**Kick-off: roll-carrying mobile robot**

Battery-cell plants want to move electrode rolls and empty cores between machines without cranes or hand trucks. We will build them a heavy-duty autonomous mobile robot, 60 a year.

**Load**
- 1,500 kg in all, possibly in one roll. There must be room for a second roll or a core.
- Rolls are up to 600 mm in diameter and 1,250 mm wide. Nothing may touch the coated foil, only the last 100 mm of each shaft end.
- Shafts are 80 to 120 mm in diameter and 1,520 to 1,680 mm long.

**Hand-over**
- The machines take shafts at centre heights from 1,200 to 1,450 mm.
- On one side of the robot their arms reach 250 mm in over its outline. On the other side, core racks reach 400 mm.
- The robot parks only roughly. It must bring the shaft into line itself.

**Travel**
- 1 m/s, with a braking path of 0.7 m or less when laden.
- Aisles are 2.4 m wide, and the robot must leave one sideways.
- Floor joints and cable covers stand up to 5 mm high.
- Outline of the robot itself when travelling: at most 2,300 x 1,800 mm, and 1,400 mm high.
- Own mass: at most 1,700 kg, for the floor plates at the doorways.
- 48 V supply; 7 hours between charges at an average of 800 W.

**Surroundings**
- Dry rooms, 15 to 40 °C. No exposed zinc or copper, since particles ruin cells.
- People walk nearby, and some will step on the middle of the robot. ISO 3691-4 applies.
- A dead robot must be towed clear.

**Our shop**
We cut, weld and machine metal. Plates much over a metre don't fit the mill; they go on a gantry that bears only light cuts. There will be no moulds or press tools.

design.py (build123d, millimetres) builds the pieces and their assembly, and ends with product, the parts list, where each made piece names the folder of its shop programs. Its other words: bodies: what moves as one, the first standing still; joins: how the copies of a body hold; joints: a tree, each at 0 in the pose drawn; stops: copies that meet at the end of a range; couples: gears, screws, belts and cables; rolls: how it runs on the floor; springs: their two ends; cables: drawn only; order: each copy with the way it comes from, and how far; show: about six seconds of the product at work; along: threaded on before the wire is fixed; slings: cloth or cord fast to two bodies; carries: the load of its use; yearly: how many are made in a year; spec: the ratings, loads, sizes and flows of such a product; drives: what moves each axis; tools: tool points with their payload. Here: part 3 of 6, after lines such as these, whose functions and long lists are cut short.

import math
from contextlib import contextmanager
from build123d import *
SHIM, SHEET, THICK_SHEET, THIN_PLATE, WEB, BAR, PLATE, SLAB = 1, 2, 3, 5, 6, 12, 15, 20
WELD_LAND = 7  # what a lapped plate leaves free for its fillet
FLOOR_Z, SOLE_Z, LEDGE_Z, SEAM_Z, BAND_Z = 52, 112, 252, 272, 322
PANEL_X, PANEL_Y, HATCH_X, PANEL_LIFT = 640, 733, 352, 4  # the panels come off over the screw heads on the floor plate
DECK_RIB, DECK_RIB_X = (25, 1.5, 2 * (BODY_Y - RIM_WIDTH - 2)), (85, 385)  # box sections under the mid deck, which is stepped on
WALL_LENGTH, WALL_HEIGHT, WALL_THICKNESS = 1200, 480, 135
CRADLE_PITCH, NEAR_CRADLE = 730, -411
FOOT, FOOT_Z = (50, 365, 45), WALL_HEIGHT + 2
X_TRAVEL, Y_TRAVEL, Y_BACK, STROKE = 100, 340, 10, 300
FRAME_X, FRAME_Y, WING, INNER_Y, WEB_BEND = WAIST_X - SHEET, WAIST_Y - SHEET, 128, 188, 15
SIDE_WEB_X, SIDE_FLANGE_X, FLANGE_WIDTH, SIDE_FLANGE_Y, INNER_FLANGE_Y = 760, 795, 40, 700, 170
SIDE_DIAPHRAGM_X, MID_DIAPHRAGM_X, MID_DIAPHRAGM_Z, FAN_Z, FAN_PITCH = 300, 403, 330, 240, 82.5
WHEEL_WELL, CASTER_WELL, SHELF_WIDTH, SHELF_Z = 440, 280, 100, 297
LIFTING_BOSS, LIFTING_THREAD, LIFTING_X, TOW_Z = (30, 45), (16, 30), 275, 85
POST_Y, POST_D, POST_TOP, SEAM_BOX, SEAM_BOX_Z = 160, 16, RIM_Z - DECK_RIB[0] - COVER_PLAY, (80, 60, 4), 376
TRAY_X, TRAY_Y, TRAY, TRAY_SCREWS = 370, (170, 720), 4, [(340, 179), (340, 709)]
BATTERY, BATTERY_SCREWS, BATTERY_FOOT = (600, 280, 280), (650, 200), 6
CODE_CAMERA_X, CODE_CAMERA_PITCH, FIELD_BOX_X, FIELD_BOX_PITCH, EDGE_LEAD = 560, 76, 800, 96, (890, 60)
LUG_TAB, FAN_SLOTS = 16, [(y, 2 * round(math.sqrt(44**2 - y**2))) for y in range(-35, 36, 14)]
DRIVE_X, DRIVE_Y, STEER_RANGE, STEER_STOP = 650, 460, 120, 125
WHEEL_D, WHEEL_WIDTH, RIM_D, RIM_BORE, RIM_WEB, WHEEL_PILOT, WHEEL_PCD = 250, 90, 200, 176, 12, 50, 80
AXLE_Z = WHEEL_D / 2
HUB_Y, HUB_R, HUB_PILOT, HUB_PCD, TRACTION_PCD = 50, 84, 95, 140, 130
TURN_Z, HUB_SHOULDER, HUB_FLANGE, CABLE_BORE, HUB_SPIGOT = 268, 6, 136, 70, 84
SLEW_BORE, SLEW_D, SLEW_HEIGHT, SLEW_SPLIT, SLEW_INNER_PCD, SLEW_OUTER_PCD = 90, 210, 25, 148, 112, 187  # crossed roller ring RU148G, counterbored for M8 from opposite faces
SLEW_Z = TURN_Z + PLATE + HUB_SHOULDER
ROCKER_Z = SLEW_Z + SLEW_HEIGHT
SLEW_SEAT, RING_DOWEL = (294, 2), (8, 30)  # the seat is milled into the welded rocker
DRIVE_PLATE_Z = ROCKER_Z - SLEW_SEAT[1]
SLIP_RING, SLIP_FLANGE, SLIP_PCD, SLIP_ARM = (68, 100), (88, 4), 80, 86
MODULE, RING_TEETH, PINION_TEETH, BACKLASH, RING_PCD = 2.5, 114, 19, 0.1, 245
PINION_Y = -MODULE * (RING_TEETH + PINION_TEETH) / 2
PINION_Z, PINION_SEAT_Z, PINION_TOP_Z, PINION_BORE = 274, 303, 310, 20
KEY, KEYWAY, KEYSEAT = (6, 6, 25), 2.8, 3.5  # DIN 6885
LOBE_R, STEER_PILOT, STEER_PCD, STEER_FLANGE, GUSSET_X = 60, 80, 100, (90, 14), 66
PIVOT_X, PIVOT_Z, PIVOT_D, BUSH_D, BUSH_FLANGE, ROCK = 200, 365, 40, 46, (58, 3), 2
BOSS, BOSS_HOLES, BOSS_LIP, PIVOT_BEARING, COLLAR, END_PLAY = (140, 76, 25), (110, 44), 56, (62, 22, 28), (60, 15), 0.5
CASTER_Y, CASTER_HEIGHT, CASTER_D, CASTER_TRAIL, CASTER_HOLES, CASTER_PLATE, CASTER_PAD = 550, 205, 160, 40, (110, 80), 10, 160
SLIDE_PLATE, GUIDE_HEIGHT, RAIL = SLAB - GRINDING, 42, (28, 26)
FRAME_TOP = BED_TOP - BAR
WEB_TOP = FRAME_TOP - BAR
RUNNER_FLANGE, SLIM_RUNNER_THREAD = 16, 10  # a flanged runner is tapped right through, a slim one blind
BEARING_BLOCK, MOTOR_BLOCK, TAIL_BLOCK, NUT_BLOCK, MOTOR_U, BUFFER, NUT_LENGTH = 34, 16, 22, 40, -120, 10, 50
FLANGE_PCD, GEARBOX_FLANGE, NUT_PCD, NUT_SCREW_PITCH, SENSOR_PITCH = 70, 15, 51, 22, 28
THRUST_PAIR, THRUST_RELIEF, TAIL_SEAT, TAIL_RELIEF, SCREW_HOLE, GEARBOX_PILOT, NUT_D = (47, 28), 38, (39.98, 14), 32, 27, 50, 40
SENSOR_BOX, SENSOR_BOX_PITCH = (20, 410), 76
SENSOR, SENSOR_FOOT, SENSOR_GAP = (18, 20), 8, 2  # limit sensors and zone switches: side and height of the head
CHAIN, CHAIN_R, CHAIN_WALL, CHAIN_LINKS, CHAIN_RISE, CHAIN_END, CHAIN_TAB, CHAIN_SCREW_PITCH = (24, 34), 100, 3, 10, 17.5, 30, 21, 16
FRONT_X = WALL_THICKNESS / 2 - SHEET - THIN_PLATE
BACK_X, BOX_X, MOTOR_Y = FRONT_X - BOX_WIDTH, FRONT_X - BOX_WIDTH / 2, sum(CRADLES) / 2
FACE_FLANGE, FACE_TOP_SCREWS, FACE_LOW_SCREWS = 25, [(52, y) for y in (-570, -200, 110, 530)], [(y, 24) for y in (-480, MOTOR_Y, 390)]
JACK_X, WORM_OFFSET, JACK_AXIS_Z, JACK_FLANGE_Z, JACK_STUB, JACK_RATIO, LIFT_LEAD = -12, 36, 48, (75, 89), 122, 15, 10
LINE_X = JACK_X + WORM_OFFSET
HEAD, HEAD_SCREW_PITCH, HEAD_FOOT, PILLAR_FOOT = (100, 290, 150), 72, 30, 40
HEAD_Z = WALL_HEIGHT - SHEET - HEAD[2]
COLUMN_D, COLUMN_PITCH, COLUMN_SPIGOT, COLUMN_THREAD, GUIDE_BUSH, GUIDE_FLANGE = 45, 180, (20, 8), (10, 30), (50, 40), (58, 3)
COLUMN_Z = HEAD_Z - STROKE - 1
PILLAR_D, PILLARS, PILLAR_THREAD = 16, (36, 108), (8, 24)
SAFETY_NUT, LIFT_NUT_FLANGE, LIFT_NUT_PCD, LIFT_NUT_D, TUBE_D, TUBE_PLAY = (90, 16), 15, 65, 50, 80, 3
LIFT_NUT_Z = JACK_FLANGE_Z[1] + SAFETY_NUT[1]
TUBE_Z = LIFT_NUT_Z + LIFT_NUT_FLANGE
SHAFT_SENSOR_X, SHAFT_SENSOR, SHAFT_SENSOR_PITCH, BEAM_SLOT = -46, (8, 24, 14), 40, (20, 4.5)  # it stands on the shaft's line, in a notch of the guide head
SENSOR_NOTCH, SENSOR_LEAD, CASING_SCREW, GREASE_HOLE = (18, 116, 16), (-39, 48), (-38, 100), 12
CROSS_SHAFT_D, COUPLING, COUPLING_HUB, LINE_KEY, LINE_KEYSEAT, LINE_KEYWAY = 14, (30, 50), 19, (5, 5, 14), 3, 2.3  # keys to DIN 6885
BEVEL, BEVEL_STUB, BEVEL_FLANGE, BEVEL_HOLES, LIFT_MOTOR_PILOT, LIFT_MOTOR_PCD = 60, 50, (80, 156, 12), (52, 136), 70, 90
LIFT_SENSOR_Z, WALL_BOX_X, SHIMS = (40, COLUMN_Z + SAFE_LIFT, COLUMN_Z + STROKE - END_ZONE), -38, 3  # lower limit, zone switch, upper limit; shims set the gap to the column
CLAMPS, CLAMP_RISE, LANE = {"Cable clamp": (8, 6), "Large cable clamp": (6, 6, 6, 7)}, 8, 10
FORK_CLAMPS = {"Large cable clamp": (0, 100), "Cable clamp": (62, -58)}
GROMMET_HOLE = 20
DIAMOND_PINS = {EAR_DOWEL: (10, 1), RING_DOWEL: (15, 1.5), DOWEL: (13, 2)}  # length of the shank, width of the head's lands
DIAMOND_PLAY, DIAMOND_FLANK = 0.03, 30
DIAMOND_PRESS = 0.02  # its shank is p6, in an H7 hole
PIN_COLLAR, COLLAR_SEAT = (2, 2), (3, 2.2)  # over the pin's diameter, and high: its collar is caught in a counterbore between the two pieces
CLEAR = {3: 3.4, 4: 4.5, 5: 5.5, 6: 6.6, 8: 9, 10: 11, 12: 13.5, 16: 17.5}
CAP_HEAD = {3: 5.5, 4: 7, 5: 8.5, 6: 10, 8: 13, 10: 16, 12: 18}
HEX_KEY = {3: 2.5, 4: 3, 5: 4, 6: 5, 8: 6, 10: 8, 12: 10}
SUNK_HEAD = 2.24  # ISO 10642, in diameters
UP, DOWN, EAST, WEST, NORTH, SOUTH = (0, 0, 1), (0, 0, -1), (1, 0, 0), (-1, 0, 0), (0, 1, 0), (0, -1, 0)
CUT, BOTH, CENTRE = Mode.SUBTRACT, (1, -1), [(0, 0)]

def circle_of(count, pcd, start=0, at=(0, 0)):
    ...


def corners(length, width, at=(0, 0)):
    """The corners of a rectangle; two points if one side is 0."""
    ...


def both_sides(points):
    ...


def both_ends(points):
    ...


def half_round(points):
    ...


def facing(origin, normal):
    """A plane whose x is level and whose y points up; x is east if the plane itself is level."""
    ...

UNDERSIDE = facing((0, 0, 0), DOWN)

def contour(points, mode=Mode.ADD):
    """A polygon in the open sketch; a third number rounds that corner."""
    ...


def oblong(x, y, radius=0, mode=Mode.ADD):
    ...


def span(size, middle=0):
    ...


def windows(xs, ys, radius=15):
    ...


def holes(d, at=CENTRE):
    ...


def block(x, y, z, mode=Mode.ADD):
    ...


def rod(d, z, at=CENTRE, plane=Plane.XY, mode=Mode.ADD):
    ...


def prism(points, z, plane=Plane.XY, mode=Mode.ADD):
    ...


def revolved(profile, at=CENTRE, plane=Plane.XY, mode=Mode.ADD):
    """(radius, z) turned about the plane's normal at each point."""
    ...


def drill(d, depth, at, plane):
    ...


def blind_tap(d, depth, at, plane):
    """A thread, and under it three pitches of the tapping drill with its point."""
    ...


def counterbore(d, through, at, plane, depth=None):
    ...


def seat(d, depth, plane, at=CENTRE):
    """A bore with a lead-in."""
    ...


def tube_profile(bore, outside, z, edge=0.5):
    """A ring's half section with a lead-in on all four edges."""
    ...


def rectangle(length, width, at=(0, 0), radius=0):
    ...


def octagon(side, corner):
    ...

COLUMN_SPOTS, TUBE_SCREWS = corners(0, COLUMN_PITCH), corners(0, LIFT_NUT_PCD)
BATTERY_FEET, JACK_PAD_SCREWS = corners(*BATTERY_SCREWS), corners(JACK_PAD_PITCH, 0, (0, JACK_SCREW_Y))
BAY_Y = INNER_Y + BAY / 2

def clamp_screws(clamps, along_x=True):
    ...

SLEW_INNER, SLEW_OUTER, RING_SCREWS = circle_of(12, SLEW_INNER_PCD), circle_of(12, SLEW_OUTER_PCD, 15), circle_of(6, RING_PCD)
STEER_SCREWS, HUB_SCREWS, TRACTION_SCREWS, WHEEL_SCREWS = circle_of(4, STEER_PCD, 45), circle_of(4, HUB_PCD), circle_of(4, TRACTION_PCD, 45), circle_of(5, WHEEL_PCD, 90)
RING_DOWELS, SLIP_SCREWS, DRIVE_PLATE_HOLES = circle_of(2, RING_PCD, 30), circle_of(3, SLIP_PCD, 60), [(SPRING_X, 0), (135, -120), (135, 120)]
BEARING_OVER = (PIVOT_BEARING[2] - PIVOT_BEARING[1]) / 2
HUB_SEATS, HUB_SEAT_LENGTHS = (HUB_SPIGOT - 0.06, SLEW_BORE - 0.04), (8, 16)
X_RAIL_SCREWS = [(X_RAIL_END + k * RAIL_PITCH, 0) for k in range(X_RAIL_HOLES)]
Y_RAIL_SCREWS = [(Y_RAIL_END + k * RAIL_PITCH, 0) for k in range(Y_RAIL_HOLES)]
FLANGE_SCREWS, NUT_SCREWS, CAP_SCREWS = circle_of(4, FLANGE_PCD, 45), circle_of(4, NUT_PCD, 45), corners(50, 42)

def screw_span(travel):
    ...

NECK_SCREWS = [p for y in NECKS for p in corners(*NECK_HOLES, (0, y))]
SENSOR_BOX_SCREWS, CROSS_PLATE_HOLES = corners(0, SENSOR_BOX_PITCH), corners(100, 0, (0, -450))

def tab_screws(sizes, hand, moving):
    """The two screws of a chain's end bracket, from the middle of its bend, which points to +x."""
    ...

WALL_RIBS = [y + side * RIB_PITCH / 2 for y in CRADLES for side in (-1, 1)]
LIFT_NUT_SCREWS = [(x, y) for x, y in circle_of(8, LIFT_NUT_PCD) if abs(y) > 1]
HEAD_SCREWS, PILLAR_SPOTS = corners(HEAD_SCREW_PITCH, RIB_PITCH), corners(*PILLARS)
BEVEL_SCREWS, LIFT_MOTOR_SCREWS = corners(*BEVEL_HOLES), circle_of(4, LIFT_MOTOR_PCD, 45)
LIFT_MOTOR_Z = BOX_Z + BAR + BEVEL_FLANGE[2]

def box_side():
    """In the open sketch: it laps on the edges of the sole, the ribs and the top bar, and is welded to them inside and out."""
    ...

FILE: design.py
def make_front_plate():
    with BuildPart() as part:
        with BuildSketch():
            box_side()
            couplings = (BEVEL_STUB + SPIDER / 2, CRADLE_PITCH / 2 - COLUMN_PITCH / 2 - COUPLING_HUB)
            holes(36, [(MOTOR_Y + side * y, JACK_AXIS_Z + 6) for y in couplings for side in BOTH])  # to look at the couplings
            holes(4, FACE_LOW_SCREWS)
        extrude(amount=THIN_PLATE)
    return part.part


def make_wall_rib():
    with BuildPart() as part:
        with BuildSketch():
            oblong((BACK_X, FRONT_X), (PLATE, HEAD_Z))
            windows([span(80, BOX_X)], [(135, 265)], 20)
            holes(COUPLING[0] + 12, [(LINE_X, JACK_AXIS_Z)])
        extrude(amount=SLAB)
        blind_tap(10, 24, corners(HEAD_SCREW_PITCH, 0, (JACK_X, 0)), Plane(origin=(0, HEAD_Z, SLAB / 2), x_dir=EAST, z_dir=NORTH))
    return part.part


def make_top_bar():
    with BuildPart() as part:
        with BuildSketch():
            oblong((BACK_X, FRONT_X), (WALL_RIBS[1] + SLAB / 2, WALL_RIBS[2] - SLAB / 2))
            contour(rectangle(BEVEL + 4, BEVEL + 4, (LINE_X, MOTOR_Y), 3), CUT)
            oblong(span(CROSS_SHAFT_D + 4, LINE_X), span(2 * BEVEL_STUB + 6, MOTOR_Y), 3, CUT)
            holes(24, NECK_SCREWS)  # for the driver
            holes(8, [(LINE_X + x, MOTOR_Y + y) for x, y in BEVEL_SCREWS])
            holes(4, corners(0, SENSOR_BOX_PITCH, (WALL_BOX_X, MOTOR_Y)))
        extrude(amount=BAR)
    return part.part


NUT_ROOM = (SAFETY_NUT[0] + 2, LIFT_NUT_Z + STROKE - HEAD_Z)  # its ceiling stops the lift
SENSOR_WAY, GREASE_HOLE_Z = 12.5, NUT_ROOM[1] + LIFT_NUT_FLANGE / 2
SHAFT_SENSOR_SCREWS, SHAFT_SENSOR_Z = corners(0, SHAFT_SENSOR_PITCH, (SHAFT_SENSOR_X, 0)), HEAD[2] - SENSOR_NOTCH[2]


def make_guide_head():
    """Both columns run in it and the jack hangs from it, so screw and guides are parallel whatever the welded frame does."""
    width, length, height = HEAD
    top = Plane.XY.offset(height)
    with BuildPart() as part:
        block(span(width), span(length), (0, height))
        drill(TUBE_D + TUBE_PLAY, height, CENTRE, top)
        drill(*NUT_ROOM, CENTRE, UNDERSIDE)
        drill(GUIDE_BUSH[0], height, COLUMN_SPOTS, top)
        for face in (top, UNDERSIDE):
            drill(GUIDE_FLANGE[0] + 1, GUIDE_FLANGE[1], COLUMN_SPOTS, face)
            seat(GUIDE_BUSH[0], 1, face.offset(-GUIDE_FLANGE[1]), COLUMN_SPOTS)
        counterbore(10, height, HEAD_SCREWS, top, height - HEAD_FOOT)
        counterbore(8, height, PILLAR_SPOTS, top, height - PILLAR_FOOT)
        blind_tap(5, 12, both_sides([CASING_SCREW]), top)
        prism(rectangle(2 * SENSOR_NOTCH[0], SENSOR_NOTCH[1], (-width / 2, 0), 5), (SHAFT_SENSOR_Z, height), mode=CUT)
        blind_tap(3, 8, SHAFT_SENSOR_SCREWS, Plane.XY.offset(SHAFT_SENSOR_Z))
        drill(SENSOR_WAY, SHAFT_SENSOR_Z, both_sides([SENSOR_LEAD]), UNDERSIDE)  # one for the near cradle's lead and one for the far
        drill(GREASE_HOLE, 15, [(0, GREASE_HOLE_Z)], facing((width / 2, 0, 0), EAST))  # the nut's nipple stands here at full lift
    return part.part

COLUMN_RUN, COLUMN_SEAT = COLUMN_D - 0.15, COLUMN_SPIGOT[0] - 0.04  # as ground; the chrome brings the running face to d8


def make_lift_column():
    R, r, shoulder = COLUMN_RUN / 2, COLUMN_SEAT / 2, FOOT_Z - COLUMN_Z
    top = shoulder + COLUMN_SPIGOT[1]
    with BuildPart() as part:
        revolved([(0, 0), (R - 1, 0), (R, 1), (R, shoulder), (r, shoulder), (r, top - 1), (r - 1, top), (0, top)])
        blind_tap(*COLUMN_THREAD, CENTRE, Plane.XY.offset(top))
    return part.part


def make_jack_pillar():
    length = HEAD_Z - JACK_FLANGE_Z[1]
    with BuildPart() as part:
        rod(PILLAR_D, (0, length))
        for face in (Plane.XY.offset(length), UNDERSIDE):
            blind_tap(*PILLAR_THREAD, CENTRE, face)
    return part.part


TUBE_LENGTH, TUBE_RELIEF = FOOT_Z - SHEET - TUBE_Z, (LIFT_NUT_D + 1, 60)


def make_push_tube():
    """From the ball nut to the cradle's foot; it covers the screw."""
    with BuildPart() as part:
        rod(TUBE_D, (0, TUBE_LENGTH))
        drill(LIFT_NUT_D, TUBE_LENGTH, CENTRE, UNDERSIDE)
        seat(*TUBE_RELIEF, UNDERSIDE)  # DIN 69051 nut, 32 x 10
        blind_tap(8, 22, LIFT_NUT_SCREWS, UNDERSIDE)
        blind_tap(8, 22, TUBE_SCREWS, Plane.XY.offset(TUBE_LENGTH))
    return part.part


def make_tube_cap():
    with BuildPart() as part:
        with BuildSketch():
            Circle(TUBE_D / 2)
            holes(CLEAR[8], TUBE_SCREWS)
        extrude(amount=SHEET)
    return part.part


SPIDER = COUPLING[1] - 2 * COUPLING_HUB
CROSS_SHAFT_LENGTH = CRADLE_PITCH / 2 - JACK_STUB - BEVEL_STUB - 2 * SPIDER


def line_key(z=0, mode=Mode.ADD):
    """In the open part: a key, or its seat, on the +x side of a shaft along z."""
    with BuildSketch(Plane.YZ.offset(CROSS_SHAFT_D / 2 - LINE_KEYSEAT)) as section, Locations((0, z)):
        SlotOverall(LINE_KEY[2], LINE_KEY[0], rotation=90)
    extrude(section.sketch, amount=LINE_KEY[1], dir=EAST, mode=mode)


def make_cross_shaft():
    with BuildPart() as part:
        rod(CROSS_SHAFT_D, (0, CROSS_SHAFT_LENGTH))
        for z in span(CROSS_SHAFT_LENGTH - COUPLING_HUB, CROSS_SHAFT_LENGTH / 2):
            line_key(z, CUT)
    return part.part


# ---------------------------------------------------------------- control panels

UNITS = {  # length, width, height, cooling fins
    "Servo drive 400": (130, 36, 76, True),
    "Servo drive 1500": (150, 56, 80, True),
    "Contactor": (80, 60, 72, False),
    "Main fuse": (110, 40, 62, False),
    "Converter": (190, 120, 62, True),
    "Brake chopper": (150, 60, 64, True),
    "Safety controller": (120, 110, 78, False),
    "Radio": (120, 70, 62, False),
    "Vehicle controller": (200, 130, 66, True),
}
AISLE, TERMINALS, TERMINAL_HEIGHT, PLUG, TIERS = 110, (200, 660), 66, 8, (22, 48)
NEAR_UNITS = {
    "front spacing": ("Servo drive 400", -1, 225), "K1": ("Contactor", -1, 305), "K2": ("Contactor", -1, 395), "front traction": ("Servo drive 1500", -1, 490),
    "front steering": ("Servo drive 400", -1, 566), "front cross": ("Servo drive 400", -1, 640), "rear spacing": ("Servo drive 400", 1, 225), "fuse": ("Main fuse", 1, 305),
    "converter": ("Converter", 1, 440), "chopper": ("Brake chopper", 1, 560), "rear cross": ("Servo drive 400", 1, 640),
}
FAR_UNITS = {
    "rear lift": ("Servo drive 1500", 1, 228), "safety": ("Safety controller", 1, 355), "rear traction": ("Servo drive 1500", 1, 485), "rear steering": ("Servo drive 400", 1, 556),
    "radio": ("Radio", 1, 634), "front lift": ("Servo drive 1500", -1, 228), "K3": ("Contactor", -1, 325), "vehicle": ("Vehicle controller", -1, 450),
}
RELAY_BOARD, RELAY_HOLES, RELAY_AT, STANDOFF = (160, 130), corners(150, 120) + [(-10, 15)], (-190, 605), 10
RELAY_SCREWS = [(RELAY_AT[0] + x, RELAY_AT[1] + y) for x, y in RELAY_HOLES]
RELAY_PLUGS = {"supply": -2, "outputs": -20.5, "coils": -44, "wheel brakes": 33}  # along the edge toward the terminals; the release plug is in the middle of the far edge
TERMINAL_SCREWS, TRAY_HOLE = both_ends([(36, 230), (36, 630)]), (60, 680)


def unit_spot(piece, end, y):
    return end * (AISLE + UNITS[piece][0] / 2), y


def unit_screws(piece):
    length, width = UNITS[piece][:2]
    return half_round([(length / 2 - 15, width / 2 + 5.5)])


def control_panel(units, side):
    """In the open sketch: the plate, with threads for its units."""
    oblong(span(2 * TRAY_X), [side * y for y in TRAY_Y], 5)
    holes(CLEAR[6], both_ends([(x, side * y) for x, y in TRAY_SCREWS]))
    holes(4, [(x, side * y) for x, y in TERMINAL_SCREWS])
    oblong(span(2 * TRAY_HOLE[0]), (side * (TRAY_HOLE[1] - 16), side * (TRAY_HOLE[1] + 10)), 8, CUT)
    windows([span(LIFTING_BOSS[0] + 16, x) for x in (LIFTING_X, -LIFTING_X)], [span(2 * LIFTING_BOSS[0] + 16, side * (SIDE_FLANGE_Y + 15))], 8)
    for piece, end, y in units.values():
        u, v = unit_spot(piece, end, side * y)
        holes(4, [(u + end * a, v + end * b) for a, b in unit_screws(piece)])


def make_power_panel():
    with BuildPart() as part:
        with BuildSketch():
            control_panel(NEAR_UNITS, -1)
        extrude(amount=TRAY)
    return part.part


def make_control_panel():
    with BuildPart() as part:
        with BuildSketch():
            control_panel(FAR_UNITS, 1)
            holes(CLEAR[3], RELAY_SCREWS)
        extrude(amount=TRAY)
    return part.part


def make_relay_board():
    with BuildPart() as part:
        with BuildSketch():
            Rectangle(*RELAY_BOARD)
            holes(3.2, RELAY_HOLES)
        extrude(amount=1.6)
    return part.part


# ---------------------------------------------------------------- bought units


def make_unit(piece):
    """A boxed unit on a base flange, with two plugs toward the terminals (-x) and one outward."""
    length, width, height, fins = UNITS[piece]
    with BuildPart() as part:
        prism(rectangle(length, width, radius=3), (0, height))
        block(span(length), span(width + 20), (0, 3))
        drill(CLEAR[4], 3, unit_screws(piece), Plane.XY.offset(3))
        for x, z in ((-1, TIERS[0]), (-1, TIERS[1]), (1, TIERS[0])):
            block(span(PLUG, x * (length + PLUG) / 2), span(24), span(16, z))
        for k in range(int(width / 9) if fins else 0):
            block(span(length + 2), span(4, 9 * (k - (int(width / 9) - 1) / 2)), (height - 12, height), CUT)
    return part.part


def make_terminal_rail():
    """Power terminals below and signal terminals above, on a 35 mm rail."""
    with BuildPart() as part:
        block(span(84), TERMINALS, (0, 3))
        prism([(-30, 3), (30, 3), (30, 56), (12, 56), (12, TERMINAL_HEIGHT), (-12, TERMINAL_HEIGHT), (-12, 56), (-30, 56)], (-TERMINALS[1], -TERMINALS[0]), Plane.XZ)
        for y in range(TERMINALS[0] + 20, TERMINALS[1], 20):
            block(span(62), span(1, y), (55, TERMINAL_HEIGHT), CUT)
        drill(CLEAR[4], 3, TERMINAL_SCREWS, Plane.XY.offset(3))
    return part.part


BATTERY_POLES, BATTERY_SOCKET = half_round([(200, -60)]), (200, 60)


def make_battery():
    length, width, height = BATTERY
    with BuildPart() as part:
        prism(rectangle(length, width, radius=10), (0, height))
        prism(rectangle(length - 30, width - 30, radius=10), (height - 3, height), mode=CUT)
        for x, y in BATTERY_FEET:
            prism(rectangle(80, 50, (math.copysign(length / 2, x), y), 5), (0, BATTERY_FOOT))
        drill(CLEAR[6], BATTERY_FOOT, BATTERY_FEET, Plane.XY.offset(BATTERY_FOOT))
        rod(30, (height - 3, height + 18), BATTERY_POLES)
        rod(18, (height - 3, height + 12), [BATTERY_SOCKET])
        for x in (-90, 90):
            block(span(16, x), span(130), (height - 3, height + 32))
            block(span(18, x), span(106), (height - 3, height + 22), CUT)
    return part.part


FIELD_PORTS, FIELD_BOX_HEIGHT = [(x, 35 * (k - 3.5)) for x in (-18, 18) for k in range(8)], 44


def make_field_box():
    with BuildPart() as part:
        prism(rectangle(76, 284, radius=5), (0, FIELD_BOX_HEIGHT - 8))
        block(span(FIELD_BOX_PITCH + 14), span(30), (0, 4))
        drill(CLEAR[5], 4, corners(FIELD_BOX_PITCH, 0), Plane.XY.offset(4))
        rod(16, (FIELD_BOX_HEIGHT - 8, FIELD_BOX_HEIGHT), FIELD_PORTS)
    return part.part


def make_code_camera():
    with BuildPart() as part:
        prism(rectangle(60, 60, radius=5), (0, 55))
        block(span(30), span(CODE_CAMERA_PITCH + 14), (0, 4))
        drill(CLEAR[5], 4, corners(0, CODE_CAMERA_PITCH), Plane.XY.offset(4))
        rod(40, (-4, 0))
        rod(14, (55, 63))
    return part.part


def make_fan():
    with BuildPart() as part:
        prism(rectangle(92, 92, radius=5), (0, 25))
        drill(87, 25, CENTRE, Plane.XY.offset(25))
        rod(36, (0, 23))
        block(span(90), span(5), (0, 3))
        for angle in range(0, 360, 72):
            with Locations(Rot(0, 0, angle) * Pos(29, 0, 14) * Rot(35, 0, 0)):
                Box(25, 20, 1.5)
        drill(CLEAR[4], 25, corners(FAN_PITCH, FAN_PITCH), Plane.XY.offset(25))
    return part.part


def make_fan_guard():
    with BuildPart() as part:
        with BuildSketch():
            RectangleRounded(92, 92, 5)
            for y, length in FAN_SLOTS:
                with Locations((0, y)):
                    SlotOverall(length, 10, mode=CUT)
            holes(CLEAR[4], corners(FAN_PITCH, FAN_PITCH))
        extrude(amount=SHEET)
    return part.part


def make_clamp(piece):
    """A split block on a foot; the cables run along x."""
    cables = CLAMPS[piece]
    width = LANE * len(cables) + 4
    with BuildPart() as part:
        block(span(14), span(width), (0, 2 * CLAMP_RISE))
        prism(rectangle(14, width + 22, radius=4), (0, 3))
        for k, d in enumerate(cables):
            rod(d, span(14), [(LANE * (k - (len(cables) - 1) / 2), CLAMP_RISE)], Plane.YZ, CUT)
        drill(CLEAR[4], 3, clamp_screws({piece: (0, 0)}), Plane.XY.offset(3))
    return part.part


def make_grommet():
    with BuildPart() as part:
        revolved([(7, -WEB), (GROMMET_HOLE / 2 - 0.5, -WEB), (GROMMET_HOLE / 2 + 0.1, 1 - WEB), (GROMMET_HOLE / 2 + 0.1, 0), (13, 0), (13, 2), (7, 2)])
    return part.part


def make_sensor_box():
    with BuildPart() as part:
        prism(rectangle(36, SENSOR_BOX_PITCH - 12, radius=3), (0, 19))
        block(span(16), span(SENSOR_BOX_PITCH + 10), (0, 3))
        drill(CLEAR[4], 3, SENSOR_BOX_SCREWS, Plane.XY.offset(3))
    return part.part


def make_inductive_sensor():
    side, height = SENSOR
    with BuildPart() as part:
        block(span(SENSOR_PITCH + 10), span(side), (0, SENSOR_FOOT))
        block(span(side), span(side), (SENSOR_FOOT, height))
        drill(CLEAR[4], SENSOR_FOOT, corners(SENSOR_PITCH, 0), Plane.XY.offset(SENSOR_FOOT))
    return part.part


def make_shaft_sensor():
    width, length, height = SHAFT_SENSOR
    with BuildPart() as part:
        block(span(width), span(length), (0, height))
        block(span(width), span(SHAFT_SENSOR_PITCH + width), (0, 3))
        drill(CLEAR[3], 3, corners(0, SHAFT_SENSOR_PITCH), Plane.XY.offset(3))
    return part.part


def make_chain(sizes, hand):
    """The links and the fixed end's bracket; the bend points to +x."""
    (width, height), (fixed, moving, _) = CHAIN, sizes
    low, high = span(height, CHAIN_RISE)
    pitch = math.pi * CHAIN_R / CHAIN_LINKS

    def band(across):
        with BuildSketch() as plan:
            Circle(CHAIN_R + across / 2)
            holes(2 * CHAIN_R - across)
            oblong((-2 * CHAIN_R, 0), span(3 * CHAIN_R), mode=CUT)
            for length, side in ((fixed, hand), (moving, -hand)):
                oblong((-length, 0), span(across, side * CHAIN_R))
        return plan.sketch

    gaps = [Rot(0, 0, 180 * (k + 0.5) / CHAIN_LINKS - 90) * Pos(CHAIN_R, 0, CHAIN_RISE) for k in range(CHAIN_LINKS)]
    for length, side in ((fixed, hand), (moving, -hand)):
        gaps += [Pos(-(k + 0.5) * pitch, side * CHAIN_R, CHAIN_RISE) * Rot(0, 0, 90) for k in range(int((length - CHAIN_END) / pitch))]
    with BuildPart() as part:
        extrude(Pos(0, 0, low) * band(width), amount=height, dir=UP)
        extrude(Pos(0, 0, low + CHAIN_WALL) * band(width - 2 * CHAIN_WALL), amount=height - 2 * CHAIN_WALL, dir=UP, mode=CUT)
        with Locations(*gaps):
            Box(2 * width, pitch / 2, height - 2 * CHAIN_WALL, mode=CUT)
        block((-fixed, CHAIN_END - fixed), (hand * (CHAIN_R - width / 2 + 1), hand * (CHAIN_R - CHAIN_TAB - 8)), (0, 6))
        rod(CLEAR[5], (0, 6), tab_screws(sizes, hand, False), mode=CUT)
    return part.part


CHAIN_END_SCREWS, CHAIN_TOP = corners(CHAIN_SCREW_PITCH, 0), CHAIN_RISE + CHAIN[1] / 2 + 0.1


def make_chain_end(sizes):
    """The steel bracket on the last link, which hangs from the upper plate; the link lies to +y."""
    with BuildPart() as part:
        block(span(CHAIN_END), (-8, CHAIN_TAB + CHAIN[0] / 2), (CHAIN_TOP, sizes[2]))
        rod(5, (CHAIN_TOP, sizes[2]), CHAIN_END_SCREWS, mode=CUT)
    return part.part


def make_slip_rotor():
    with BuildPart() as part:
        rod(CABLE_BORE - 0.1, (-6, 0))
        rod(SLIP_FLANGE[0], (0, SLIP_FLANGE[1]))
        rod(30, (0, SLIP_RING[1] - 10))
        drill(CLEAR[4], SLIP_FLANGE[1], SLIP_SCREWS, Plane.XY.offset(SLIP_FLANGE[1]))
    return part.part


SLIP_Z = SLEW_Z + HUB_SEAT_LENGTHS[1]
SLIP_ARM_Z = DRIVE_PLATE_Z + SLAB - SLIP_Z


def make_slip_stator():
    with BuildPart() as part:
        rod(SLIP_RING[0], (SLIP_FLANGE[1] + 0.5, SLIP_RING[1]))
        block((0, SLIP_ARM + 6), span(14), (SLIP_ARM_Z, SLIP_ARM_Z + 2))  # the torque arm
        drill(CLEAR[4], 2, [(SLIP_ARM, 0)], Plane.XY.offset(SLIP_ARM_Z + 2))
        rod(30.1, (0, SLIP_RING[1] - 9.9), mode=CUT)
    return part.part


def servo(frame, z, flange=0):
    """In the open part: a servo's stator, brake and encoder cap, from z[0] back to z[1]."""
    if flange:
        prism(rectangle(frame, frame, radius=4), (z[0] - flange, z[0]))
    prism(octagon(frame, 0.3 * frame), (z[1] + 24, z[0]))
    rod(frame - 8, (z[1], z[1] + 24))


def stub(d, depth, z=0):
    """In the open part: the room in a case for the shaft that turns in it."""
    rod(d + 0.1, (z - depth - 0.1, z + 10), mode=CUT)


SLIDE_MOTOR_LENGTH, STEER_MOTOR_LENGTH, TRACTION_LENGTH, LIFT_MOTOR_LENGTH = 205, 200, 180, 138
SLIDE_SOCKET, SERVO_SOCKET = (38, 192), 45


def make_slide_gearmotor():
    with BuildPart() as part:
        prism(rectangle(60, 60, radius=3), (-GEARBOX_FLANGE, 0))
        rod(58, (-56, -GEARBOX_FLANGE))
        servo(60, (-56, -SLIDE_MOTOR_LENGTH))
        rod(GEARBOX_PILOT - 0.04, (0, 3))
        rod(18, (20, SLIDE_SOCKET[0]), [(0, -SLIDE_SOCKET[1])], facing((0, 0, 0), EAST))
        stub(17, 30)
        drill(CLEAR[5], GEARBOX_FLANGE, FLANGE_SCREWS, Plane.XY)
    return part.part


def make_slide_output():
    with BuildPart() as part:
        rod(17, (-30, 4))
        rod(14, (4, 40))
    return part.part


def make_steering_gearmotor():
    side, flange = STEER_FLANGE  # 90 frame gearbox: pilot 80, bolt circle 100, shaft 20
    with BuildPart() as part:
        prism(rectangle(side, side, radius=8), (-flange, 0))
        rod(80, (-90, -flange))
        servo(60, (-90, -STEER_MOTOR_LENGTH), 12)
        rod(STEER_PILOT - 0.04, (0, 3))
        block((29, 40), span(22), span(18, -160))
        stub(25, 35)
        drill(CLEAR[6], flange, STEER_SCREWS, Plane.XY)
    return part.part


def make_steering_output():
    shoulder, end = PINION_Z - TURN_Z, PINION_SEAT_Z - TURN_Z
    with BuildPart() as part:
        rod(25, (-35, shoulder))
        rod(PINION_BORE - 0.02, (shoulder, end))
        block((PINION_BORE / 2 - KEYSEAT, PINION_BORE), span(KEY[0]), span(KEY[2], (shoulder + end) / 2), CUT)
        drill(6, 16, CENTRE, Plane.XY.offset(end))
    return part.part


def make_key():
    with BuildPart() as part:
        Box(*KEY)
    return part.part


def flange_servo(frame, length, pilot, pcd, screw, sockets):
    with BuildPart() as part:
        servo(frame, (0, -length), 10)
        rod(pilot - 0.04, (0, 3))
        block(span(sockets), (frame / 2 - 1, frame / 2 + 8), span(20, SERVO_SOCKET - length))
        stub(20, 40)
        drill(CLEAR[screw], 10, circle_of(4, pcd, 45), Plane.XY)
    return part.part


def make_traction_motor():
    return flange_servo(110, TRACTION_LENGTH, HUB_PILOT, TRACTION_PCD, 8, 42)


def make_lift_motor():
    return flange_servo(80, LIFT_MOTOR_LENGTH, LIFT_MOTOR_PILOT, LIFT_MOTOR_PCD, 6, 20)


MOTOR_SHAFT, MOTOR_KEY_Z = 19, 23
INPUT_D, INPUT_DEPTH, INPUT_COLLAR, INPUT_SLIT = 34, 41, (46, 14), 2
INPUT_SCREW = (-15, -6, 28)  # where its head bears, from the motor's face


def make_motor_shaft():
    with BuildPart() as part:
        rod(20, (-40, 3))
        rod(MOTOR_SHAFT, (3, 38))
        block((MOTOR_SHAFT / 2 - KEYSEAT, MOTOR_SHAFT), span(KEY[0]), span(KEY[2], MOTOR_KEY_Z), CUT)
    return part.part


def input_hub(start, end):
    """A gearbox's input, from the motor's face. The shaft slides into its keyed F7 bore, and a screw draws the slit collar shut; it is drawn as clamped."""
    (x, y, z), (d, width) = INPUT_SCREW, INPUT_COLLAR
    with BuildPart() as part:
        rod(INPUT_D, (start, end))
        rod(d, span(width, z))
        seat(MOTOR_SHAFT, INPUT_DEPTH - start, facing((0, 0, start), DOWN))
        block((0, MOTOR_SHAFT / 2 + KEYWAY), span(KEY[0]), (start, INPUT_DEPTH), CUT)
        block((-d, 0), span(INPUT_SLIT), (start, INPUT_DEPTH), CUT)
        for hole, along in ((5, (-d, 0)), (CLEAR[5], (0, -y)), (CAP_HEAD[5] + 1, (-y, d))):
            rod(hole, along, [(x, z)], Plane.XZ, CUT)
    return part.part


def collar_room(face, reach):
    """In the open part of a gearbox whose motor stands at z = face: room for the input's collar, and the way to its screw. Its plug is left out"""
    (x, _, z), (d, width) = INPUT_SCREW, INPUT_COLLAR
    rod(d + 1, span(width + 1, face - z), mode=CUT)
    rod(CAP_HEAD[5] + 2, (0, reach), [(-x, face - z)], Plane.XZ, CUT)


HUB_FACE = RIM_WEB - WHEEL_WIDTH / 2


def make_hub_gearbox():
    """Along the axle, from the wheel's middle; the motor is at +z."""
    with BuildPart() as part:
        rod(128, (HUB_FACE + 13, HUB_Y))
        rod(160, (HUB_Y - 16, HUB_Y))
        rod(HUB_PILOT - 0.04, (HUB_Y, HUB_Y + 12))
        rod(60.1, (HUB_FACE, 0.1), mode=CUT)
        rod(INPUT_D + 0.1, (0, HUB_Y + 12), mode=CUT)
        collar_room(HUB_Y + SLAB, HUB_R)
        drill(10, 16, HUB_SCREWS, Plane.XY.offset(HUB_Y))
    return part.part


def make_hub_output():
    with BuildPart() as part:
        rod(110, (HUB_FACE, HUB_FACE + 12.5))
        rod(WHEEL_PILOT - 0.04, (HUB_FACE - 10, HUB_FACE))
        rod(60, (HUB_FACE, 0))
        drill(INPUT_D + 0.1, 15.1, CENTRE, Plane.XY)
        drill(10, 12.5, WHEEL_SCREWS, Plane.XY.offset(HUB_FACE + 12.5))
    return part.part


def make_hub_input():
    return input_hub(9, HUB_Y + SLAB + 15)


def make_tyre():
    with BuildPart() as part:
        bore = RIM_D / 2 + 0.02  # the bond line
        revolved([(bore, 0), (AXLE_Z, 0, 8), (AXLE_Z, WHEEL_WIDTH, 8), (bore, WHEEL_WIDTH)])
    return part.part


def make_slew_inner_ring():
    with BuildPart() as part:
        revolved(tube_profile(SLEW_BORE, SLEW_SPLIT - 0.1, (0, SLEW_HEIGHT)))
        counterbore(8, SLEW_HEIGHT, SLEW_INNER, Plane.XY.offset(SLEW_HEIGHT))
    return part.part


def make_slew_outer_ring():
    with BuildPart() as part:
        revolved(tube_profile(SLEW_SPLIT, SLEW_D - 0.04, (0, SLEW_HEIGHT)))
        counterbore(8, SLEW_HEIGHT, SLEW_OUTER, UNDERSIDE)
    return part.part


def make_pivot_bush():
    with BuildPart() as part:
        rod(BUSH_D + 0.06, (-PLATE, 0))
        rod(BUSH_FLANGE[0], (0, BUSH_FLANGE[1]))
        rod(PIVOT_D, (-PLATE, BUSH_FLANGE[1]), mode=CUT)
    return part.part


def make_pivot_bearing():
    outside, width, _ = PIVOT_BEARING
    with BuildPart() as part:
        rod(outside, (0, width))
        rod(48, (-BEARING_OVER, width + BEARING_OVER))
        rod(PIVOT_D, (-BEARING_OVER, width + BEARING_OVER), mode=CUT)
    return part.part


COLLAR_SCREW = (25, 6, COLLAR[1] / 2)  # where its head bears


def make_shaft_collar():
    x, y, z = COLLAR_SCREW
    with BuildPart() as part:
        add(ring(PIVOT_D - 0.06, *COLLAR))
        block((0, COLLAR[0]), span(2), (0, COLLAR[1]), CUT)
        for d, along in ((6, (-x, 0)), (CLEAR[6], (0, y)), (CAP_HEAD[6] + 1, (y, x))):
            rod(d, along, [(-x, z)], facing((0, 0, 0), NORTH), CUT)
    return part.part


def make_guide_bush():
    outside, length = GUIDE_BUSH
    with BuildPart() as part:
        rod(outside + 0.06, (-length, -GUIDE_FLANGE[1]))
        rod(GUIDE_FLANGE[0], (-GUIDE_FLANGE[1], 0))
        rod(COLUMN_D, (-length, 0), mode=CUT)
    return part.part


def make_caster_plate():
    top = CASTER_HEIGHT
    with BuildPart() as part:
        prism(rectangle(CASTER_HOLES[0] + 34, CASTER_HOLES[1] + 34, radius=12), (top - CASTER_PLATE, top))
        rod(100, (top - 28, top - CASTER_PLATE))
        rod(40, (top - 40, top - 28))
        drill(CLEAR[12], CASTER_PLATE, corners(*CASTER_HOLES), Plane.XY.offset(top))
    return part.part


def make_caster_fork():
    top, axle = CASTER_HEIGHT - 28.2, CASTER_D / 2
    with BuildPart() as part:
        rod(110, (top - 15, top))
        prism([(-45, top - 15), (CASTER_TRAIL - 28, axle - 28, 20), (CASTER_TRAIL + 40, axle - 28, 20), (50, top - 15)], span(22), Plane.XZ)
        drill(40.1, 12, CENTRE, Plane.XY.offset(top))
        rod(25.1, span(22), [(CASTER_TRAIL, axle)], Plane.XZ, CUT)
    return part.part


def make_caster_wheels():
    r = CASTER_D / 2
    half = [(12.5, 11.3), (30, 11.3), (30, 14), (r, 14, 6), (r, 60, 6), (r - 22, 60), (r - 26, 48), (34, 48), (30, 60), (0, 60)]
    with BuildPart() as part:
        revolved(half + [(u, -v, *e) for u, v, *e in half[::-1]])
    return part.part


def rail_section(grow=0):
    x, height = RAIL[0] / 2 + grow, RAIL[1]
    half = [(x, 0), (x, 0.3 * height + grow), (x - 3, 0.42 * height + grow), (x - 3, 0.62 * height - grow), (x, 0.74 * height - grow), (x, height + grow)]
    return half + [(-u, v) for u, v in half[::-1]]


def rail(screws):
    top = Plane.XY.offset(RAIL[1])
    with BuildPart() as part:
        prism(rail_section(), (0, screws[-1][0] + screws[0][0]), Plane.YZ)
        drill(CLEAR[8], RAIL[1], screws, top)
        drill(CAP_HEAD[8] + 1, 12, screws, top)
    return part.part


def make_spacing_rail():
    return rail(X_RAIL_SCREWS)


def make_cross_rail():
    return rail(Y_RAIL_SCREWS)


def make_runner(length, width, d, depth, pitches):
    body = 60
    with BuildPart() as part:
        block(span(length), span(body), (6, GUIDE_HEIGHT - 1))
        block(span(length - 24), span(width), (GUIDE_HEIGHT - RUNNER_FLANGE, GUIDE_HEIGHT))
        prism(rail_section(0.05), span(length), Plane.YZ, CUT)
        drill(d, depth, corners(*pitches), Plane.XY.offset(GUIDE_HEIGHT))
    return part.part


def ball_screw(travel):
    """25 x 5, with the usual ends: 20 and M20 x 1 for the bearing pair, 14 for the coupling, 17 at the tail."""
    end = screw_span(travel)
    with BuildPart() as part:
        revolved([(0, -73), (6.5, -73), (7, -72.5), (7, -48), (10, -48), (10, -6), (12.5, -6), (12.5, end + 8), (8.5, end + 8), (8.5, end + 21.5), (8, end + 22), (0, end + 22)])
    return part.part


def make_spacing_screw():
    return ball_screw(X_TRAVEL)


def make_cross_screw():
    return ball_screw(Y_TRAVEL)


def ball_nut(bore, body, length, flange, d, screws, flats):
    """Its flange is at z = 0; the flats lie across x."""
    with BuildPart() as part:
        rod(flange[0], (0, flange[1]))
        block(span(flats), span(flange[0]), (0, flange[1]), Mode.INTERSECT)
        rod(body - 0.04, (flange[1], length))
        rod(bore + 0.1, (0, length), mode=CUT)
        rod(d, (0, flange[1]), screws, mode=CUT)
    return part.part


def make_slide_nut():
    return ball_nut(25, NUT_D, NUT_LENGTH, (62, NUT_LENGTH - NUT_BLOCK), CLEAR[6], NUT_SCREWS, 48)


def make_lift_nut():
    return ball_nut(32, LIFT_NUT_D, 72, (TUBE_D, LIFT_NUT_FLANGE), CLEAR[8], LIFT_NUT_SCREWS, 62)


def make_safety_nut():
    """Its thread runs clear of the screw's, and takes the load if the ball nut fails."""
    d, height = SAFETY_NUT
    with BuildPart() as part:
        rod(d, (0, height))
        rod(32.4, (0, height), mode=CUT)
        counterbore(8, height, LIFT_NUT_SCREWS, UNDERSIDE)
    return part.part


WORM, WORM_WHEEL, WORM_CASE = (24, 36), 20, 42  # worm and wheel are drawn as their pitch cylinders
WORM_WHEEL_D = 2 * WORM_OFFSET - WORM[0]


def make_jack():
    low, top = JACK_FLANGE_Z
    worm = [(WORM_OFFSET, JACK_AXIS_Z)]
    with BuildPart() as part:
        rod(76, (PLATE + 3, low))
        rod(40, span(2 * WORM_CASE), worm, Plane.XZ)
        prism(rectangle(SAFETY_NUT[0], PILLARS[1] + 20, radius=20), (low, top))
        rod(CROSS_SHAFT_D + 0.1, span(2 * WORM_CASE), worm, Plane.XZ, CUT)
        rod(WORM[0] + 1, span(WORM[1] + 0.2), worm, Plane.XZ, CUT)
        rod(WORM_WHEEL_D + 1, span(WORM_WHEEL + 0.2, JACK_AXIS_Z), mode=CUT)
        rod(32.1, (PLATE + 7, top), mode=CUT)
        drill(CLEAR[8], top - low, PILLAR_SPOTS, Plane.XY.offset(top))
    return part.part


def make_jack_input():
    with BuildPart() as part:
        rod(CROSS_SHAFT_D, (-WORM_CASE, JACK_STUB))
        rod(WORM[0] - 0.2, span(WORM[1]))
        line_key(JACK_STUB - COUPLING_HUB / 2, CUT)
    return part.part


def make_jack_screw():
    with BuildPart() as part:
        rod(32, (PLATE + 7.1, WALL_HEIGHT - 1))
        rod(WORM_WHEEL_D, span(WORM_WHEEL, JACK_AXIS_Z))
    return part.part


def make_bevel_gearbox():
    """It hangs through the top bar by its motor flange."""
    width, length, flange = BEVEL_FLANGE
    top = Plane.XY.offset(LIFT_MOTOR_Z)
    with BuildPart() as part:
        prism(rectangle(BEVEL, BEVEL, radius=4), span(BEVEL, JACK_AXIS_Z))
        rod(BEVEL - 4, (JACK_AXIS_Z, LIFT_MOTOR_Z))
        prism(rectangle(width, length, radius=5), (LIFT_MOTOR_Z - flange, LIFT_MOTOR_Z))
        rod(CROSS_SHAFT_D + 0.1, span(BEVEL), [(0, JACK_AXIS_Z)], Plane.XZ, CUT)
        rod(INPUT_D + 0.1, (JACK_AXIS_Z, LIFT_MOTOR_Z), mode=CUT)
        collar_room(LIFT_MOTOR_Z, BEVEL / 2)
        seat(LIFT_MOTOR_PILOT, 3.5, top)  # 80 frame servo: pilot 70, bolt circle 90
        drill(6, flange, LIFT_MOTOR_SCREWS, top)
        drill(CLEAR[8], flange, BEVEL_SCREWS, top)
    return part.part


def make_bevel_input():
    return input_hub(4, LIFT_MOTOR_Z - JACK_AXIS_Z - CROSS_SHAFT_D / 2 - 0.5)


def make_bevel_output():
    with BuildPart() as part:
        rod(CROSS_SHAFT_D, span(2 * BEVEL_STUB))
        for z in span(2 * BEVEL_STUB - COUPLING_HUB):
            line_key(z, CUT)
    return part.part


def make_line_key():
    with BuildPart() as part:
        line_key()
    return part.part


def make_shaft_coupling():
    """Two keyed clamp hubs, whose jaws still drive if the spider between them fails."""
    d, length = COUPLING
    with BuildPart() as part:
        rod(d, (0, COUPLING_HUB))
        rod(d - 1, (0, length))
        rod(d, (length - COUPLING_HUB, length))
        rod(CROSS_SHAFT_D, (0, length), mode=CUT)
        block((0, CROSS_SHAFT_D / 2 + LINE_KEYWAY), span(LINE_KEY[0]), (0, length), CUT)
    return part.part


def make_slide_coupling():
    """Two clamp hubs and a bellows."""
    with BuildPart() as part:
        revolved([(7, 0), (19, 0), (19, 18), (15, 18), (15, 32), (19, 32), (19, 50), (7, 50)])
    return part.part


def ring(bore, outside, width):
    with BuildPart() as part:
        rod(outside, (0, width))
        rod(bore, (0, width), mode=CUT)
    return part.part


def make_clinch_nut():
    with BuildPart() as part:
        rod(8.7, (0, 2))
        rod(6.4, (-0.9, 0))
        rod(5, (-0.9, 2), mode=CUT)
    return part.part


def hexagon(across, bore, height):
    with BuildPart() as part:
        with BuildSketch():
            RegularPolygon(across / 2, 6, major_radius=False)
            holes(bore)
        extrude(amount=height)
    return part.part


def make_bolt(d, length):
    """ISO 4017 hexagon head."""
    r, tip = d / 2, 0.05 * d
    with BuildPart() as part:
        add(hexagon(1.5 * d, d, 0.625 * d))
        revolved([(0, -length), (r - tip, -length), (r, tip - length), (r, 0.625 * d), (0, 0.625 * d)])
    return part.part


def pin(d, length, edge):
    with BuildPart() as part:
        revolved([(0, 0), (d / 2 - edge, 0), (d / 2, edge), (d / 2, length - edge), (d / 2 - edge, length), (0, length)])
    return part.part


def make_diamond_pin(size):
    """From the collar's seat: a round shank to press in, and a relieved head whose lands face along x."""
    (d, length), (shank, land), (over, collar) = size, DIAMOND_PINS[size], PIN_COLLAR
    r, tight, edge, tip = (d - DIAMOND_PLAY) / 2, (d + DIAMOND_PRESS) / 2, 0.1 * d, length - shank
    waist = land / 2 + r * math.tan(math.radians(DIAMOND_FLANK))
    with BuildPart() as part:
        revolved([(0, -shank), (tight - edge, -shank), (tight, edge - shank), (tight, 0), (r, 0), (r, tip - edge), (r - edge, tip), (0, tip)])
        for side in BOTH:
            prism([(x, side * y) for x, y in ((r, land / 2), (0, waist), (-r, land / 2), (-r, d), (r, d))], (collar, tip), mode=CUT)
        rod(d + over, (0, collar))
    return part.part

def make_screw(kind, d, length):
    """ISO 4762 cap, ISO 10642 sunk, ISO 4026 set or ISO 7380 button head."""
    if kind == "Bolt":
        return make_bolt(d, length)
    r, tip = d / 2, 0.1 * d
    shank = [(0, -length), (r - tip, -length), (r, tip - length)]
    if kind == "Screw":
        head, top, key = [(r, 0), (CAP_HEAD[d] / 2, 0), (CAP_HEAD[d] / 2, 0.9 * d), (CAP_HEAD[d] / 2 - tip, d)], d, HEX_KEY[d]
    elif kind == "Sunk screw":
        head, top, key = [(r, r - SUNK_HEAD * r), (SUNK_HEAD * r, 0)], 0, 0.6 * d
    elif kind == "Set screw":
        head, top, key = [(r, 0)], 0, 0.5 * d
    else:
        rim = {4: 3.8, 5: 4.75, 6: 5.25}[d]
        head, top, key = [(r, 0), (rim, 0), (rim, 0.08 * d), (0.75 * rim, 0.36 * d), (0.42 * rim, 0.55 * d)], 0.55 * d, 0.6 * d
    with BuildPart() as part:
        revolved([*shank, *head, (0, top)])
        with BuildSketch(Plane.XY.offset(top)):
            RegularPolygon(key / 2, 6, major_radius=False)
        extrude(amount=-0.4 * d if kind != "Screw" else -0.55 * d, mode=CUT)
    return part.part


# ---------------------------------------------------------------- laying out: every copy, in the order of assembly

COPIES, BODIES, ORDER, JOINS, JOINTS, STOPS, COUPLES, DRIVES, SLINGS, WHEELS, CABLES = {}, {"chassis": []}, [], [], [], [], [], [], [], [], []
SCREWS, SPRINGS, OPEN_GROUPS = {}, [], [ORDER]


class Station:
    """Axes in which pieces are laid out once and fitted several times: shifted, turned or mirrored. Its pieces belong to its body."""

    def __init__(self, body, origin=(0, 0, 0), axes=(EAST, NORTH, UP)):
        self.body, self.origin, self.axes = body, Vector(origin), [Vector(a) for a in axes]
        self.mirrored = self.axes[0].cross(self.axes[1]).dot(self.axes[2]) < 0

    def way(self, v):
        return sum((axis * k for axis, k in zip(self.axes, Vector(v))), Vector())

    def point(self, p):
        return self.origin + self.way(p)

    def on(self, body):
        return Station(body, self.origin, self.axes)

    def at(self, origin, normal=UP, x=None):
        plane = Plane(origin=origin, x_dir=x, z_dir=normal) if x else facing(origin, normal)
        return self.of(plane)

    def of(self, plane):
        return Station(self.body, self.point(plane.origin), [self.way(a) for a in (plane.x_dir, plane.y_dir, plane.z_dir)])

    def put(self, piece, at=(0, 0, 0), way=UP, travel=60, even="y", path=None, same_step=False):
        """Fits a copy. In a mirrored station the piece is turned instead: even names the axis along which it is symmetric, or gives a flat plate's thickness."""
        origin, x, z = self.point(at), self.axes[0], self.axes[2]
        if self.mirrored and even == "x":
            x = -x
        elif self.mirrored and even != "y":
            origin, z = origin + z * even, -z
        COPIES.setdefault(piece, []).append(Plane(origin=origin, x_dir=x, z_dir=z).location)
        name = f"{piece}-{len(COPIES[piece])}"
        BODIES.setdefault(self.body, []).append(name)
        if same_step:
            OPEN_GROUPS[-1][-1]["put"].append(name)
        else:
            OPEN_GROUPS[-1].append({"put": [name], **self.approach(way, travel, path)})
        return name

    def approach(self, way, travel, path=None):
        return {"path": [numbers(self.way(move)) for move in path]} if path else {"from": numbers(self.way(way).normalized()), "travel": travel}

    def screws(self, d, length, points, z=0, kind="Screw", further=2, path=None):
        """Screws that go in along -z and bear at z."""
        piece = f"{kind} M{d}x{length}"
        SCREWS[piece] = kind, d, length
        return [self.put(piece, (x, y, z), travel=length + further, path=path, same_step=k > 0) for k, (x, y) in enumerate(points)]

    @contextmanager
    def aside(self, name, way=UP, travel=60, path=None):
        """What is put inside is built on the bench, and then fitted as one."""
        steps = []
        OPEN_GROUPS.append(steps)
        yield
        OPEN_GROUPS.pop()
        OPEN_GROUPS[-1] += [{"group": name, "steps": steps}, {"put": [f"@{name}"], **self.approach(way, travel, path)}]

    def joint(self, name, kind, at, axis, **more):
        """A joint from this station's body to a new body of the joint's name; gives the same station on that body."""
        JOINTS.append({"name": name, "type": kind, "on": self.body, "moves": name, "at": numbers(self.point(at)), "axis": numbers(self.way(axis)), **more})
        return self.on(name)


def numbers(vector):
    return [round(v, 4) + 0.0 for v in vector]


def join(kind, copy, *others):
    JOINS.extend([copy, other, kind] for other in others)


CHASSIS = Station("chassis")
TURNED = {"rear": CHASSIS, "front": Station("chassis", axes=(WEST, SOUTH, UP))}
MIRRORED = {"rear": CHASSIS, "front": Station("chassis", axes=(WEST, NORTH, UP))}


def last(piece):
    return f"{piece}-{len(COPIES[piece])}"


def fit_frame():
    """All of it is fillet welded, then drilled and coated."""
    floor = CHASSIS.put("Floor plate", (0, 0, FLOOR_Z - WEB))
    inner, outer, ends = {}, {}, {}
    for end, st in TURNED.items():
        inner[end] = st.at((0, INNER_Y, 0), SOUTH).put("Inner web", way=NORTH)
        join("weld", floor, inner[end])
    for end, st in TURNED.items():
        join("weld", st.at((MID_DIAPHRAGM_X - WEB / 2, 0, 0), EAST).put("Mid diaphragm", way=NORTH, travel=400), floor, *inner.values())
        for x in (SIDE_DIAPHRAGM_X, -SIDE_DIAPHRAGM_X):
            join("weld", st.at((x - WEB / 2, BAY_Y, 0), EAST).put("Side diaphragm", way=EAST), floor, inner[end])
        join("weld", st.put("Caster shelf", (-DRIVE_X, BAY_Y, SHELF_Z), NORTH), inner[end])
        shelf, diaphragms = last("Caster shelf"), [f"Side diaphragm-{len(COPIES['Side diaphragm']) - k}" for k in (0, 1)]
        for x in span(SHELF_WIDTH - BAR - 2 * WELD_LAND, -DRIVE_X):
            join("weld", st.at((x - BAR / 2, BAY_Y, SHELF_Z + BAR), EAST).put("Shelf rib", way=EAST), shelf, inner[end])
        outer[end] = st.at((0, FRAME_Y, 0), SOUTH).put("Side web", way=DOWN)
        join("weld", outer[end], floor, shelf, *diaphragms)
    for end, st in TURNED.items():
        ends[end] = st.put("End web", way=EAST)
        join("weld", ends[end], floor, *inner.values(), *outer.values())
        join("weld", st.at((0, DRIVE_Y + BAR / 2, 0), SOUTH).put("Nose stop", way=NORTH, travel=200), ends[end])
    for end, st in TURNED.items():
        join("weld", st.put("Seam bracket", (0, FRAME_Y + SEAM_BOX[1] / 2, SEAM_BOX_Z), NORTH), outer[end])
        join("weld", st.put("Side flange", (0, SIDE_FLANGE_Y, WEB_TOP)), outer[end])
        join("weld", st.put("Inner flange", (0, INNER_FLANGE_Y, WEB_TOP)), inner[end])
        for side in BOTH:
            for x in DECK_RIB_X:
                join("weld", st.put("Deck post", (side * x, POST_Y, FRAME_TOP)), last("Inner flange"))
            join("weld", st.at((side * HATCH_X, PANEL_Y - SHEET, 0), SOUTH).put("Panel lug", way=NORTH), floor)
            join("weld", st.put("Lifting boss", (side * LIFTING_X, SIDE_FLANGE_Y, FRAME_TOP)), last("Side flange"))
    join("weld", CHASSIS.at((FRAME_X - WEB - LIFTING_BOSS[1], 0, TOW_Z), EAST).put("Lifting boss", way=DOWN), ends["rear"])


def fit_clamps(st, clamps, z, normal, along):
    for piece, (x, y) in clamps.items():
        seat = st.at((x, y, z), normal, along)
        seat.put(piece, even="x")
        seat.screws(4, 12, clamp_screws({piece: (0, 0)}), 3)


def fit_caster(name, st):
    """st lies on the floor under the swivel; every caster trails toward +x. It is bolted on from below, through its well."""
    st = Station(st.body, st.origin)
    with st.aside(name, DOWN, 260):
        st.put("Caster plate")
        fork = st.joint(f"{name} swivel", "hinge", (0, 0, CASTER_HEIGHT - 30), UP)
        fork.put("Caster fork", same_step=True)
        axle = (CASTER_TRAIL, 0, CASTER_D / 2)
        wheels = fork.joint(f"{name} wheel", "hinge", axle, NORTH).at(axle, NORTH).put("Caster wheels", same_step=True)
    for side in BOTH:
        pair = corners(CASTER_HOLES[0], 0, (0, side * CASTER_HOLES[1] / 2))
        st.at((0, 0, CASTER_HEIGHT - CASTER_PLATE), DOWN).screws(12, 25, pair, kind="Bolt", path=[(0, 0, 26), (0, side * 45, 0), (0, 0, 240)])
    WHEELS.append([f"{name} wheel", wheels])


def clamp_input(piece, body, shaft):
    """Once the motor is screwed on, the collar's screw is tightened through the hole in the gearbox's case."""
    Station(body).of(Plane(COPIES[piece][-1])).at(INPUT_SCREW, SOUTH).screws(5, 16, CENTRE, further=HUB_R)
    join("clamp", last(piece), shaft)


def fit_steered_drive(end, rocker):
    """Hangs under the rocker's drive plate. Its wheel and both motors come off from below."""
    steering = f"{end} steering"
    fork = rocker.joint(steering, "hinge", (0, 0, SLEW_Z), UP, range=[-STEER_RANGE, STEER_RANGE])
    axle = fork.at((0, 0, AXLE_Z), NORTH)
    x, y = RING_DOWELS[1]  # the ring gear centres the slewing ring, and two pins take the wheel's thrust
    join("press", rocker.at((x, y, SLEW_Z + SLEW_HEIGHT + COLLAR_SEAT[1]), DOWN, (-y, x, 0)).put("Diamond pin 8x30", travel=20), last("Drive plate"))
    top = DRIVE_PLATE_Z + SLAB
    ring_gear = rocker.at((0, 0, SLEW_Z), UP, SOUTH).put("Ring gear", way=DOWN)
    join("press", rocker.put("Dowel 8x30", (*RING_DOWELS[0], top - RING_DOWEL[1]), travel=40), last("Drive plate"))
    rocker.screws(8, 35, RING_SCREWS, top)
    rocker.put("Slew outer ring", (0, 0, SLEW_Z), DOWN)
    fork.put("Slew inner ring", (0, 0, SLEW_Z), same_step=True)
    rocker.at((0, 0, SLEW_Z + 9), DOWN).screws(8, 30, SLEW_OUTER, further=11)
    with fork.aside(f"{end} drive", DOWN, 60):
        plate = fork.put("Turn plate", (0, 0, TURN_Z))
        hub_plate = axle.put("Hub plate", (0, 0, HUB_Y), SOUTH)
        join("weld", plate, hub_plate)
        for side in BOTH:
            join("weld", fork.at((side * GUSSET_X - BAR / 2, 0, 0), EAST).put("Fork gusset", way=EAST), plate, hub_plate)
        fit_clamps(fork, FORK_CLAMPS, TURN_Z, DOWN, NORTH)

        wheel, rotor = axle.joint(f"{end} traction", "hinge", (0, 0, 0), UP), axle.joint(f"{end} traction rotor", "hinge", (0, 0, 0), UP)
        motor = axle.at((0, 0, HUB_Y + SLAB), DOWN, WEST)
        axle.put("Hub gearbox", way=DOWN, travel=20)
        output, sun = wheel.put("Hub output", same_step=True), motor.on(rotor.body).put("Hub input", same_step=True)
        axle.screws(10, 35, HUB_SCREWS, HUB_Y + SLAB)
        with motor.aside(f"{end} traction motor", DOWN):
            stator, shaft = motor.put("Traction motor"), motor.on(rotor.body).put("Traction shaft", same_step=True)
            join("press", motor.on(rotor.body).put("Key", (MOTOR_SHAFT / 2 - 0.5, 0, MOTOR_KEY_Z), EAST), shaft)  # tight in a P9 seat; drawn size on size
        axle.screws(8, 25, TRACTION_SCREWS, HUB_Y + SLAB + 10)
        clamp_input("Hub input", rotor.body, shaft)
        with wheel.aside(f"{end} wheel", DOWN, 100):
            rim = wheel.put("Wheel rim", (0, 0, -WHEEL_WIDTH / 2))
            tyre = wheel.put("Tyre", (0, 0, -WHEEL_WIDTH / 2), travel=100)
            join("glue", rim, tyre)  # the tyre maker casts the tread on the primed rim, where it bonds
        wheel.at((0, 0, -WHEEL_WIDTH / 2), DOWN, WEST).screws(10, 22, WHEEL_SCREWS)
        COUPLES.append({"follows": rotor.body, "drive": wheel.body, "ratio": 36, "between": [sun, output], "unit": True})
        DRIVES.append({"joint": wheel.body, "by": [stator, shaft], "rated": 155, "peak": 420, "speed": 460, "brake": True})
        WHEELS.append([wheel.body, tyre])

        seat = fork.at((0, PINION_Y, TURN_Z))
        spindle = seat.joint(f"{end} pinion", "hinge", (0, 0, 0), UP).at((0, 0, 0), UP, SOUTH)
        case = seat.put("Steering gearmotor", way=DOWN)
        output = spindle.put("Steering output", same_step=True)
        seat.at((0, 0, -STEER_FLANGE[1]), DOWN).screws(6, 25, STEER_SCREWS)
        key = spindle.put("Key", (PINION_BORE / 2 - 0.5, 0, (PINION_Z + PINION_SEAT_Z) / 2 - TURN_Z), path=[(6, 0, 0), (0, 0, 50)])
        join("press", key, output)  # tight in a P9 seat; drawn size on size
        pinion = spindle.put("Pinion", (0, 0, PINION_Z - TURN_Z))
        spindle.put("Pinion washer", (0, 0, PINION_SEAT_Z - TURN_Z))
        spindle.screws(6, 16, CENTRE, PINION_SEAT_Z - TURN_Z + THICK_SHEET, "Black screw")

        fork.put("Swivel hub", (0, 0, TURN_Z + PLATE))
    fork.screws(8, 35, SLEW_INNER, ROCKER_Z - 9, further=SLAB + 9)
    fork.put("Slip ring rotor", (0, 0, SLIP_Z))
    rocker.put("Slip ring stator", (0, 0, SLIP_Z), same_step=True)
    fork.screws(4, 12, SLIP_SCREWS, SLIP_Z + SLIP_FLANGE[1], further=100)
    rocker.screws(4, 12, [(SLIP_ARM, 0)], top + 2)
    COUPLES.append({"follows": spindle.body, "drive": steering, "ratio": RING_TEETH / PINION_TEETH, "between": [pinion, ring_gear]})
    DRIVES.append({"joint": steering, "by": [case, output], "rated": 250, "peak": 600, "speed": 60, "brake": False})
